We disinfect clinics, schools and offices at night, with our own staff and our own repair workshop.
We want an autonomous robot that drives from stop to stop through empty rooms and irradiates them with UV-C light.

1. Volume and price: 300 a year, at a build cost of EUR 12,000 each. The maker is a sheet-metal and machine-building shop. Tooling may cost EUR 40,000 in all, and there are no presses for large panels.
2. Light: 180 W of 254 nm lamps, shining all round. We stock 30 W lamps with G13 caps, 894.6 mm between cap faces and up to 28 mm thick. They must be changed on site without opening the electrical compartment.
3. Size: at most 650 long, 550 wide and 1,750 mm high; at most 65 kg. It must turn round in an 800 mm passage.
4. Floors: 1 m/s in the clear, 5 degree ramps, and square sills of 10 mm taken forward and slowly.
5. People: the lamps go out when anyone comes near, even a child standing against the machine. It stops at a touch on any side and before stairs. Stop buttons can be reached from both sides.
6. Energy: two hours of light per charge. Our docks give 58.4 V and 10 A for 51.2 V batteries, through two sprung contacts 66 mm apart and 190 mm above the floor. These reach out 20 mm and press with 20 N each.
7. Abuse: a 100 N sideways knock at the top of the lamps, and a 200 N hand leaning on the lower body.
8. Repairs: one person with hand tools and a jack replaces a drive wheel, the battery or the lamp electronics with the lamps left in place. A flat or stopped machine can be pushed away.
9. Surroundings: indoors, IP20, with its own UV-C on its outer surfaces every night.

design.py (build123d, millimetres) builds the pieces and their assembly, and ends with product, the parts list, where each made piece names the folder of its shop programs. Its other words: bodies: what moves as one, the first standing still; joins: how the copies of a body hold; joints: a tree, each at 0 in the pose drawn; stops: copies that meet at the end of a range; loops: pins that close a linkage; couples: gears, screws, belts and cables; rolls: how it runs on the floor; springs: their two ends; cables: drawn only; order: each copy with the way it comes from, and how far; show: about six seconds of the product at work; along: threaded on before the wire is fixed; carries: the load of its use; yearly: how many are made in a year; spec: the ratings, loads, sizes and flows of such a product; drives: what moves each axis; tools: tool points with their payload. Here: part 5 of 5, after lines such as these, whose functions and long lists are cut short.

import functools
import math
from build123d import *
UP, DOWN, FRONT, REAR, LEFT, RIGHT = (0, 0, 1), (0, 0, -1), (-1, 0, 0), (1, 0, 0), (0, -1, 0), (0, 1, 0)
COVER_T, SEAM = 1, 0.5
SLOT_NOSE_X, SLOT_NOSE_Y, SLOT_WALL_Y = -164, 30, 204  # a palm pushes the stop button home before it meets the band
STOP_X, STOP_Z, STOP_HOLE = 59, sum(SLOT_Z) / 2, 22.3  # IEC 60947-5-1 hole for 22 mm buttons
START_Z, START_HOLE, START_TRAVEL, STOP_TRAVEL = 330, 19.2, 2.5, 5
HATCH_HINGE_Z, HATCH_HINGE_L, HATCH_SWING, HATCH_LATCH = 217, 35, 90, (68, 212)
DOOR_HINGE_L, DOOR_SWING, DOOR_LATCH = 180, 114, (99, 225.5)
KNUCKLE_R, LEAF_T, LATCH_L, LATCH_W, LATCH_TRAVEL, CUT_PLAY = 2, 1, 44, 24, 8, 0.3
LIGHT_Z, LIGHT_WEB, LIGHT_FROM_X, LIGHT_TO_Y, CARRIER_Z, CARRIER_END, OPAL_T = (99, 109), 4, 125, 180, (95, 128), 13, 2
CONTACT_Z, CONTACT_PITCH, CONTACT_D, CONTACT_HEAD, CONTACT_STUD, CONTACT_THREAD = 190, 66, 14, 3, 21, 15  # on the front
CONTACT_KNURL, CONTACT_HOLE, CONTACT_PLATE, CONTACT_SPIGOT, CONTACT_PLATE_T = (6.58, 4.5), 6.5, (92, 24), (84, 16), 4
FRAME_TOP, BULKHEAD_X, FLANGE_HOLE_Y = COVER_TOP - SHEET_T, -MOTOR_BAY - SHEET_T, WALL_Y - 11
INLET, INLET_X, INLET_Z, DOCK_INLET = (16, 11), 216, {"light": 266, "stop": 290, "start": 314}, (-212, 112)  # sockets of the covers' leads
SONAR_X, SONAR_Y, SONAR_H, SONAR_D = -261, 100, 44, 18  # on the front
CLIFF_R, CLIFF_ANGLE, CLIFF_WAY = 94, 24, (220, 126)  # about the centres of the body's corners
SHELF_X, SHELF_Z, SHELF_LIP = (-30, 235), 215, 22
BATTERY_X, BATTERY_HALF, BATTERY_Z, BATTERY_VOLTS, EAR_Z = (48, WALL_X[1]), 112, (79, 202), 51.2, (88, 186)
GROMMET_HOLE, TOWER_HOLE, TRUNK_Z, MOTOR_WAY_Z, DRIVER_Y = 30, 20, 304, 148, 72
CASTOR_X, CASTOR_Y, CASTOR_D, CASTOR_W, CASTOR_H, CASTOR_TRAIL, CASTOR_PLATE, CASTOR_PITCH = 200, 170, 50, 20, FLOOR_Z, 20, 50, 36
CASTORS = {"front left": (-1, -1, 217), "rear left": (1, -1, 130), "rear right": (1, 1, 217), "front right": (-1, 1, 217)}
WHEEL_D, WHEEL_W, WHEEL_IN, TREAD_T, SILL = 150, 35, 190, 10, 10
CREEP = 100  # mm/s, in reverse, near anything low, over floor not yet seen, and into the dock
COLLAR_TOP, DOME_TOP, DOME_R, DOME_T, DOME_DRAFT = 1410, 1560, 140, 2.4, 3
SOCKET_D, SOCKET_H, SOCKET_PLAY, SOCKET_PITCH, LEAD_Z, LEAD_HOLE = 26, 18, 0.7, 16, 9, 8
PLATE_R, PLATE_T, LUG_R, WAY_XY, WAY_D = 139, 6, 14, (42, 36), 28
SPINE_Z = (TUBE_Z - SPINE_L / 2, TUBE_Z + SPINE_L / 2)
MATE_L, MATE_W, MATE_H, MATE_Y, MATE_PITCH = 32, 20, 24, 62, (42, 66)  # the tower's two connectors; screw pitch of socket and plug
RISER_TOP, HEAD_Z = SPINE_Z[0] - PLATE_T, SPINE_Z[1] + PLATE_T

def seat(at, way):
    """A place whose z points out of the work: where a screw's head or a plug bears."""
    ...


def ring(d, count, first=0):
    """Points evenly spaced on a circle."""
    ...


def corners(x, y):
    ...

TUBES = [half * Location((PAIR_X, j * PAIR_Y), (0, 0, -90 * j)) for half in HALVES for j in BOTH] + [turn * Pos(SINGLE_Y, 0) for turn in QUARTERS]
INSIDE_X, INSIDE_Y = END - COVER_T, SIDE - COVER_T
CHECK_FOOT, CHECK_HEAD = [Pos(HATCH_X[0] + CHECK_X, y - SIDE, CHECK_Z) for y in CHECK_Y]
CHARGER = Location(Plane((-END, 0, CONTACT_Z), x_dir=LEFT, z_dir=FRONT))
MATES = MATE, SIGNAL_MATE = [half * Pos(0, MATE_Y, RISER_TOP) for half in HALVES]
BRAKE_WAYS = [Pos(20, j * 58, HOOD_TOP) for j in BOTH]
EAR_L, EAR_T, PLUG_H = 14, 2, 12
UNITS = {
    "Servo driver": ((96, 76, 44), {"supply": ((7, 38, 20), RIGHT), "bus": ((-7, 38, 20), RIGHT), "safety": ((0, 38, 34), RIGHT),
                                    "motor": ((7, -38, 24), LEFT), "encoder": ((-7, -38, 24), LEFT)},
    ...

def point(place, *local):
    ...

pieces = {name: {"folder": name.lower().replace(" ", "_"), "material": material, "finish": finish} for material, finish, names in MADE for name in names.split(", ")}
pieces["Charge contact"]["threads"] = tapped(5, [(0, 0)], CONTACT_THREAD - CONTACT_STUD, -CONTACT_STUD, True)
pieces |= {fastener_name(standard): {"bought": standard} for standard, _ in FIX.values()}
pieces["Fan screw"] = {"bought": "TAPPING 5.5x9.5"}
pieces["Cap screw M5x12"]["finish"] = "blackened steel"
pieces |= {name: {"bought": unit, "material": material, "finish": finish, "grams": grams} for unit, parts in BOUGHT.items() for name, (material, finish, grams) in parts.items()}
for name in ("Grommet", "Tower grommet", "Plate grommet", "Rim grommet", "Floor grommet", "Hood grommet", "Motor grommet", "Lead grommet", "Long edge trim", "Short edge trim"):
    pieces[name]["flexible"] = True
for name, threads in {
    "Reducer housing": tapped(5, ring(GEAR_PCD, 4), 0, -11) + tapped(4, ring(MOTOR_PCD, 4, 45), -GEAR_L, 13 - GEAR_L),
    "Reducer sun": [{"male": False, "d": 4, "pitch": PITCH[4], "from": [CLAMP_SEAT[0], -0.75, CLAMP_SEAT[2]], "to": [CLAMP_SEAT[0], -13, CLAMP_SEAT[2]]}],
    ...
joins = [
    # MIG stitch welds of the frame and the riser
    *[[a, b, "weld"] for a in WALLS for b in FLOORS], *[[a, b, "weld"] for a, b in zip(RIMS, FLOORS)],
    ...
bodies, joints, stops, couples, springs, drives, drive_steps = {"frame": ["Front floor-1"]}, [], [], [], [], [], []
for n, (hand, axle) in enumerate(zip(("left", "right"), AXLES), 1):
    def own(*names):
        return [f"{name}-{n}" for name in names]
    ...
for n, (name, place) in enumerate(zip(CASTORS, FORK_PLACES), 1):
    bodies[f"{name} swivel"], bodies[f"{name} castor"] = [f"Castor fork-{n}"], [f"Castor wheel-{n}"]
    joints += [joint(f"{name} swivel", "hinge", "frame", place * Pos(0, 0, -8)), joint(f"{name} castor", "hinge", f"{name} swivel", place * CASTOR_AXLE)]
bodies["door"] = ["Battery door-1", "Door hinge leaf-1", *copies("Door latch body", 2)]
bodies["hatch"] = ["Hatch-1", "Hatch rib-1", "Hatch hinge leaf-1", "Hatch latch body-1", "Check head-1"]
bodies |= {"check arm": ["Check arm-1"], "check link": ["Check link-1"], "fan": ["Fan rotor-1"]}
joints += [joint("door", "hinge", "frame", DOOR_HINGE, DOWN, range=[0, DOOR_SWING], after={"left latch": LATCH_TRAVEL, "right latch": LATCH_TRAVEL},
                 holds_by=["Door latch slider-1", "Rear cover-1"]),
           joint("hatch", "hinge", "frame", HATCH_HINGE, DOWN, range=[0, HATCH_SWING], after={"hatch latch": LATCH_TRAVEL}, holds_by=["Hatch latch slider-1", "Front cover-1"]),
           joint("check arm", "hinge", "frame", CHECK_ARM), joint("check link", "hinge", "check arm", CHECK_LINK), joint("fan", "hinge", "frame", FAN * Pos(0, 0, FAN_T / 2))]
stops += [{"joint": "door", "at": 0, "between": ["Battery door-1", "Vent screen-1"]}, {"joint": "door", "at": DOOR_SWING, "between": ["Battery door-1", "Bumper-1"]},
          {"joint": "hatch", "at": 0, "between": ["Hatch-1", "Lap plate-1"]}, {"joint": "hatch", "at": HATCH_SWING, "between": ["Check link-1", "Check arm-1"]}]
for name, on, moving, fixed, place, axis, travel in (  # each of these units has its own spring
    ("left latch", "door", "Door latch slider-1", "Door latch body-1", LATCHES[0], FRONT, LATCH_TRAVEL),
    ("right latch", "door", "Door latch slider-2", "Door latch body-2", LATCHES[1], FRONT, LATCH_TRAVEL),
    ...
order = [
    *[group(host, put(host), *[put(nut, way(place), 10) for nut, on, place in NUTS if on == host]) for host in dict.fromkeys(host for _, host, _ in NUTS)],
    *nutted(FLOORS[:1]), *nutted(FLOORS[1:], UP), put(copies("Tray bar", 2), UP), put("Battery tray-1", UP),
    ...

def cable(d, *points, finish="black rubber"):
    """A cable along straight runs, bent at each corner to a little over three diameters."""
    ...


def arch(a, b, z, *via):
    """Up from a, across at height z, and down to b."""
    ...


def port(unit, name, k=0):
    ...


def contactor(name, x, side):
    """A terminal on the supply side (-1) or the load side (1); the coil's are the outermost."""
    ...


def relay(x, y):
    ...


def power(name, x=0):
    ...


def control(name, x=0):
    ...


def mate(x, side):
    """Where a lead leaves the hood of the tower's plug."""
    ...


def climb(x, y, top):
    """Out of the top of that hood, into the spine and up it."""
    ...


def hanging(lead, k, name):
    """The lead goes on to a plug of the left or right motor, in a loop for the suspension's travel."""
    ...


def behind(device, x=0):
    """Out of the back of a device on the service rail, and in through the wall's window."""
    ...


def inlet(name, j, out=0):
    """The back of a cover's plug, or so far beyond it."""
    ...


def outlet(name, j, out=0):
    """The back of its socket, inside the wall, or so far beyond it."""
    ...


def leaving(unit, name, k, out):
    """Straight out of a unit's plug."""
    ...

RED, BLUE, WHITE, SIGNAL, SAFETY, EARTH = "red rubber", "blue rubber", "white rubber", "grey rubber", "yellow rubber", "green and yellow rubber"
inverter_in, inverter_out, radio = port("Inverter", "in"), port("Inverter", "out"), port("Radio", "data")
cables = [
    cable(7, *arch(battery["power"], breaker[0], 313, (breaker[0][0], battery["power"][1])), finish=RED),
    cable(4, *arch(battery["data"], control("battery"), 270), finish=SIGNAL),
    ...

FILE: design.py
for k, (hand, j) in enumerate((("left", -1), ("right", 1))):
    supply, bus, stop = port("Servo driver", "supply", k), port("Servo driver", "bus", k), (STOP_X + 19, j * (SLOT_WALL_Y - 41), STOP_Z + 5)
    light = (LIGHT_FROM_X + 25, j * INSIDE_Y, sum(LIGHT_Z) / 2)
    lug = point(CHARGER, -j * CONTACT_PITCH / 2, -18, -COVER_T - CONTACT_PLATE_T - 2.5)
    cables += [
        cable(6, *arch(contactor("drives", k - 1, 1), supply, TRUNK_Z, (20, supply[1])), finish=RED),
        cable(4, *arch(control(f"{hand} bus"), bus, TRUNK_Z, (0, bus[1])), finish=SIGNAL),
        cable(4, stop, *arch((140, *stop[1:]), inlet("stop", j, 34), 205), inlet("stop", j), finish=SAFETY),
        cable(4, outlet("stop", j), *arch(outlet("stop", j, 20), relay(-2, 36 * j), INLET_Z["stop"])[1:], finish=SAFETY),
        cable(4, *arch(relay(-1, 36 * j), port("Servo driver", "safety", k), TRUNK_Z, (40, j * DRIVER_Y)), finish=SAFETY),  # logic supply, torque off and safe speed
        cable(3, light, *arch((light[0], 205 * j, light[2]), (185, 185 * j, 110), 190), *arch((185, 185 * j), inlet("light", j, 18), 110)[2:], inlet("light", j)),
        cable(3, outlet("light", j), *arch(outlet("light", j, 14), control(f"{hand} light"), 298 if j < 0 else INLET_Z["light"])[j > 0:]),
        cable(3, *leaving("Sonar", "data", k, 135), (-104, j * SONAR_Y, 150),
              *arch((-100, j * (DRIVER_Y + 7), 200), relay(1, 27 * j), TRUNK_Z - 4, (0, j * (DRIVER_Y + 7))), finish=SAFETY),
        cable(4, lug, *arch(lug, (-250, -158 - 3 * j), 150 + 3 * j, (-250, lug[1] - 25))[1:-1], *arch(inlet("dock", -1, 45), inlet("dock", -1, 45), 150 + 3 * j, (-170, -158 - 3 * j), (-170, -200))[2:],
              inlet("dock", -1), finish=RED if k else "black rubber"),
        cable(4, outlet("dock", -1), outlet("dock", -1, 15), (-116 + 3 * j, -113, DOCK_INLET[1] + 3 * j), (-116 + 3 * j, -113, 160),
              *arch((-106, 3 * j - DRIVER_Y, 230), power("dock", 2.5 + 2.5 * j), TRUNK_Z + 7, (60, 3 * j - DRIVER_Y)), finish=RED if k else "black rubber"),
    ]
    for name, d, finish in (("motor", 5, "orange rubber"), ("encoder", 4, "green rubber")):
        start = port("Servo driver", name, k)
        cables.append(hanging(cable(d, start, (*start[:2], MOTOR_WAY_Z), (BULKHEAD_X + 5, start[1], MOTOR_WAY_Z), finish=finish), k, name))
    start, hole = behind("Brake switch", 5 * k - 5)[0], point(BRAKE_WAYS[k], 0, 0, -4)
    x, y = SHELF_X[0] - 4, 5 * k - 118
    cables.append(hanging(cable(3, start, (start[0], y, start[2]), *arch((x, y, start[2]), hole, 192 + 5 * k), finish=BLUE), k, "brake"))
for k, (i, j) in enumerate(corners(1, 1)):
    start, x, y = leaving("Cliff sensor", "data", k, 6), i * CLIFF_WAY[0], j * CLIFF_WAY[1]
    lane = j * (DRIVER_Y - 7)
    via = ([(x, y, 90), (-94, y, 90), (-94, y, 140), (-94, lane, 240), (-94, lane, TRUNK_Z - 4), (0, lane, TRUNK_Z - 4)] if i < 0 else
           [(x, y, 150), (SHELF_X[1], y, 185), (SHELF_X[1], y, TRUNK_Z - 2)])
    cables.append(cable(2.5, *start, (x, y, start[0][2]), *via, *arch(via[-1], relay(1, 32 * j), via[-1][2])[2:], finish=SAFETY))
for k, via in enumerate(([(112, -114)], [(112, -108), (-112, -108)], [(112, 112), (-20, 112)])):
    end = UNITS["Ballast"][2][k] * seat(*UNITS["Ballast"][1]["in"])
    cables.append(cable(5, inverter_out, *[(x, y, inverter_out[2]) for x, y in [(112, inverter_out[1]), *via]], point(end, 0, 0, PLUG_H + 24), point(end, 0, 0, PLUG_H)))
for k, (x, via) in enumerate(((10, [(0, -62), (24, 0)]), (-10, [(-60, 0)]), (0, []))):
    start = port("Ballast", "out", k)
    cables.append(cable(7, start, *[(*p, start[2]) for p in (*via, (x, MATE_Y))], point(MATE, x, 0, -MATE_H), finish=WHITE))
LOWER_RUNS = [[mate(MATE_L / 2, 0), (44, MATE_Y)], [mate(MATE_L / 2, 0.6), (60, MATE_Y + 6)], [mate(-MATE_L / 2, 0.6), (-60, MATE_Y + 6)],
              [mate(-MATE_L / 2, 0), (-44, MATE_Y)], [mate(MATE_L / 2, -0.6), (34, MATE_Y - 6), (34, -82), (0, -92)], [mate(0, 1)]]
for tube, run, lane in zip(TUBES, LOWER_RUNS, (5, 0, 2, 3, 4, 1)):
    x, y, _ = point(tube)
    i, j = math.copysign(1, x or -1), math.copysign(1, y)
    end = (x - i * SOCKET_D / 2, y) if x else (0, y - j * SOCKET_D / 2)
    lower, upper = ([*run, (run[-1][0], y), end], [(i * WAY_XY[0], y), end]) if x else ([*run, end], [(i * WAY_XY[0], j * (WAY_XY[1] + 5)), (0, j * 90), end])
    cables += [cable(3, *[(*p[:2], SPINE_Z[0] + LEAD_Z) for p in lower], finish=WHITE),
               cable(3, *climb(*ring(10, 6, 30)[lane], HEAD_Z + 18), (*upper[0], HEAD_Z + 18), *[(*p, SPINE_Z[1] - LEAD_Z) for p in upper], finish=WHITE)]


def driving(to, covered, trail, seconds, lift=0):
    move = {"roll": to, "fan": 4 * covered, "left suspension": lift, "right suspension": lift}
    for name, (_, _, angle) in CASTORS.items():
        move |= {f"{name} swivel": (trail - angle + 180) % 360 - 180, f"{name} castor": round(math.degrees(2 * covered / CASTOR_D))}
    return {"move": move, "seconds": seconds, "steady": True}


product = {
    "name": "Autonomous UV-C disinfection robot",
    "yearly": 300,
    "pieces": pieces,
    "bodies": bodies,
    "joins": joins,
    "joints": joints,
    "stops": stops,
    "loops": [{"between": ["check link", "hatch"], "at": point(CHECK_HEAD), "axis": list(UP)}],
    "couples": couples,
    "springs": springs,
    "drives": drives,
    "tools": [{"on": "Upper lamp plate-1", "at": [60, 0, HEAD_Z], "payload_kg": 2}],  # the optional thermal camera
    "rolls": {"along": list(FRONT), "wheels": [["left wheel", "Tyre-1"], ["right wheel", "Tyre-2"]]},
    "cables": cables,
    "order": order,
    "show": [
        {"move": {"start button": START_TRAVEL}, "seconds": 0.2},
        {"move": {"start button": 0}, "seconds": 0.2},
        driving(60, 60, 0, 60 / CREEP),
        driving(300, 300, 0, 0.8),
        driving(380, 380, 0, 0.3, SILL),
        driving(460, 460, 0, 0.3),
        driving(700, 700, 0, 0.8),
        {"light": True, "seconds": 1.4},
        {"light": False, "seconds": 0.2},
        driving(600, 800, 180, 100 / CREEP),
        {"move": dict.fromkeys(("left latch", "right latch", "hatch latch"), LATCH_TRAVEL), "seconds": 0.3},
        {"move": {"door": DOOR_SWING, "hatch": HATCH_SWING}, "seconds": 0.9},
    ],
    "carries": [{"on": ["Deck-1"], "newtons": 200}],  # a hand that leans on it
    "spec": {"size": [580, 500, DOME_TOP], "grams": 50000, "volts": BATTERY_VOLTS, "watts": 180, "ip": 20,  # watts: the six tubes
             "loads": [{"on": "Upper lamp plate-1", "newtons": 100, "way": list(RIGHT), "at": [0, 0, HEAD_Z]}]},  # a knock at the tower's head; a steady 70 N there tips it
}
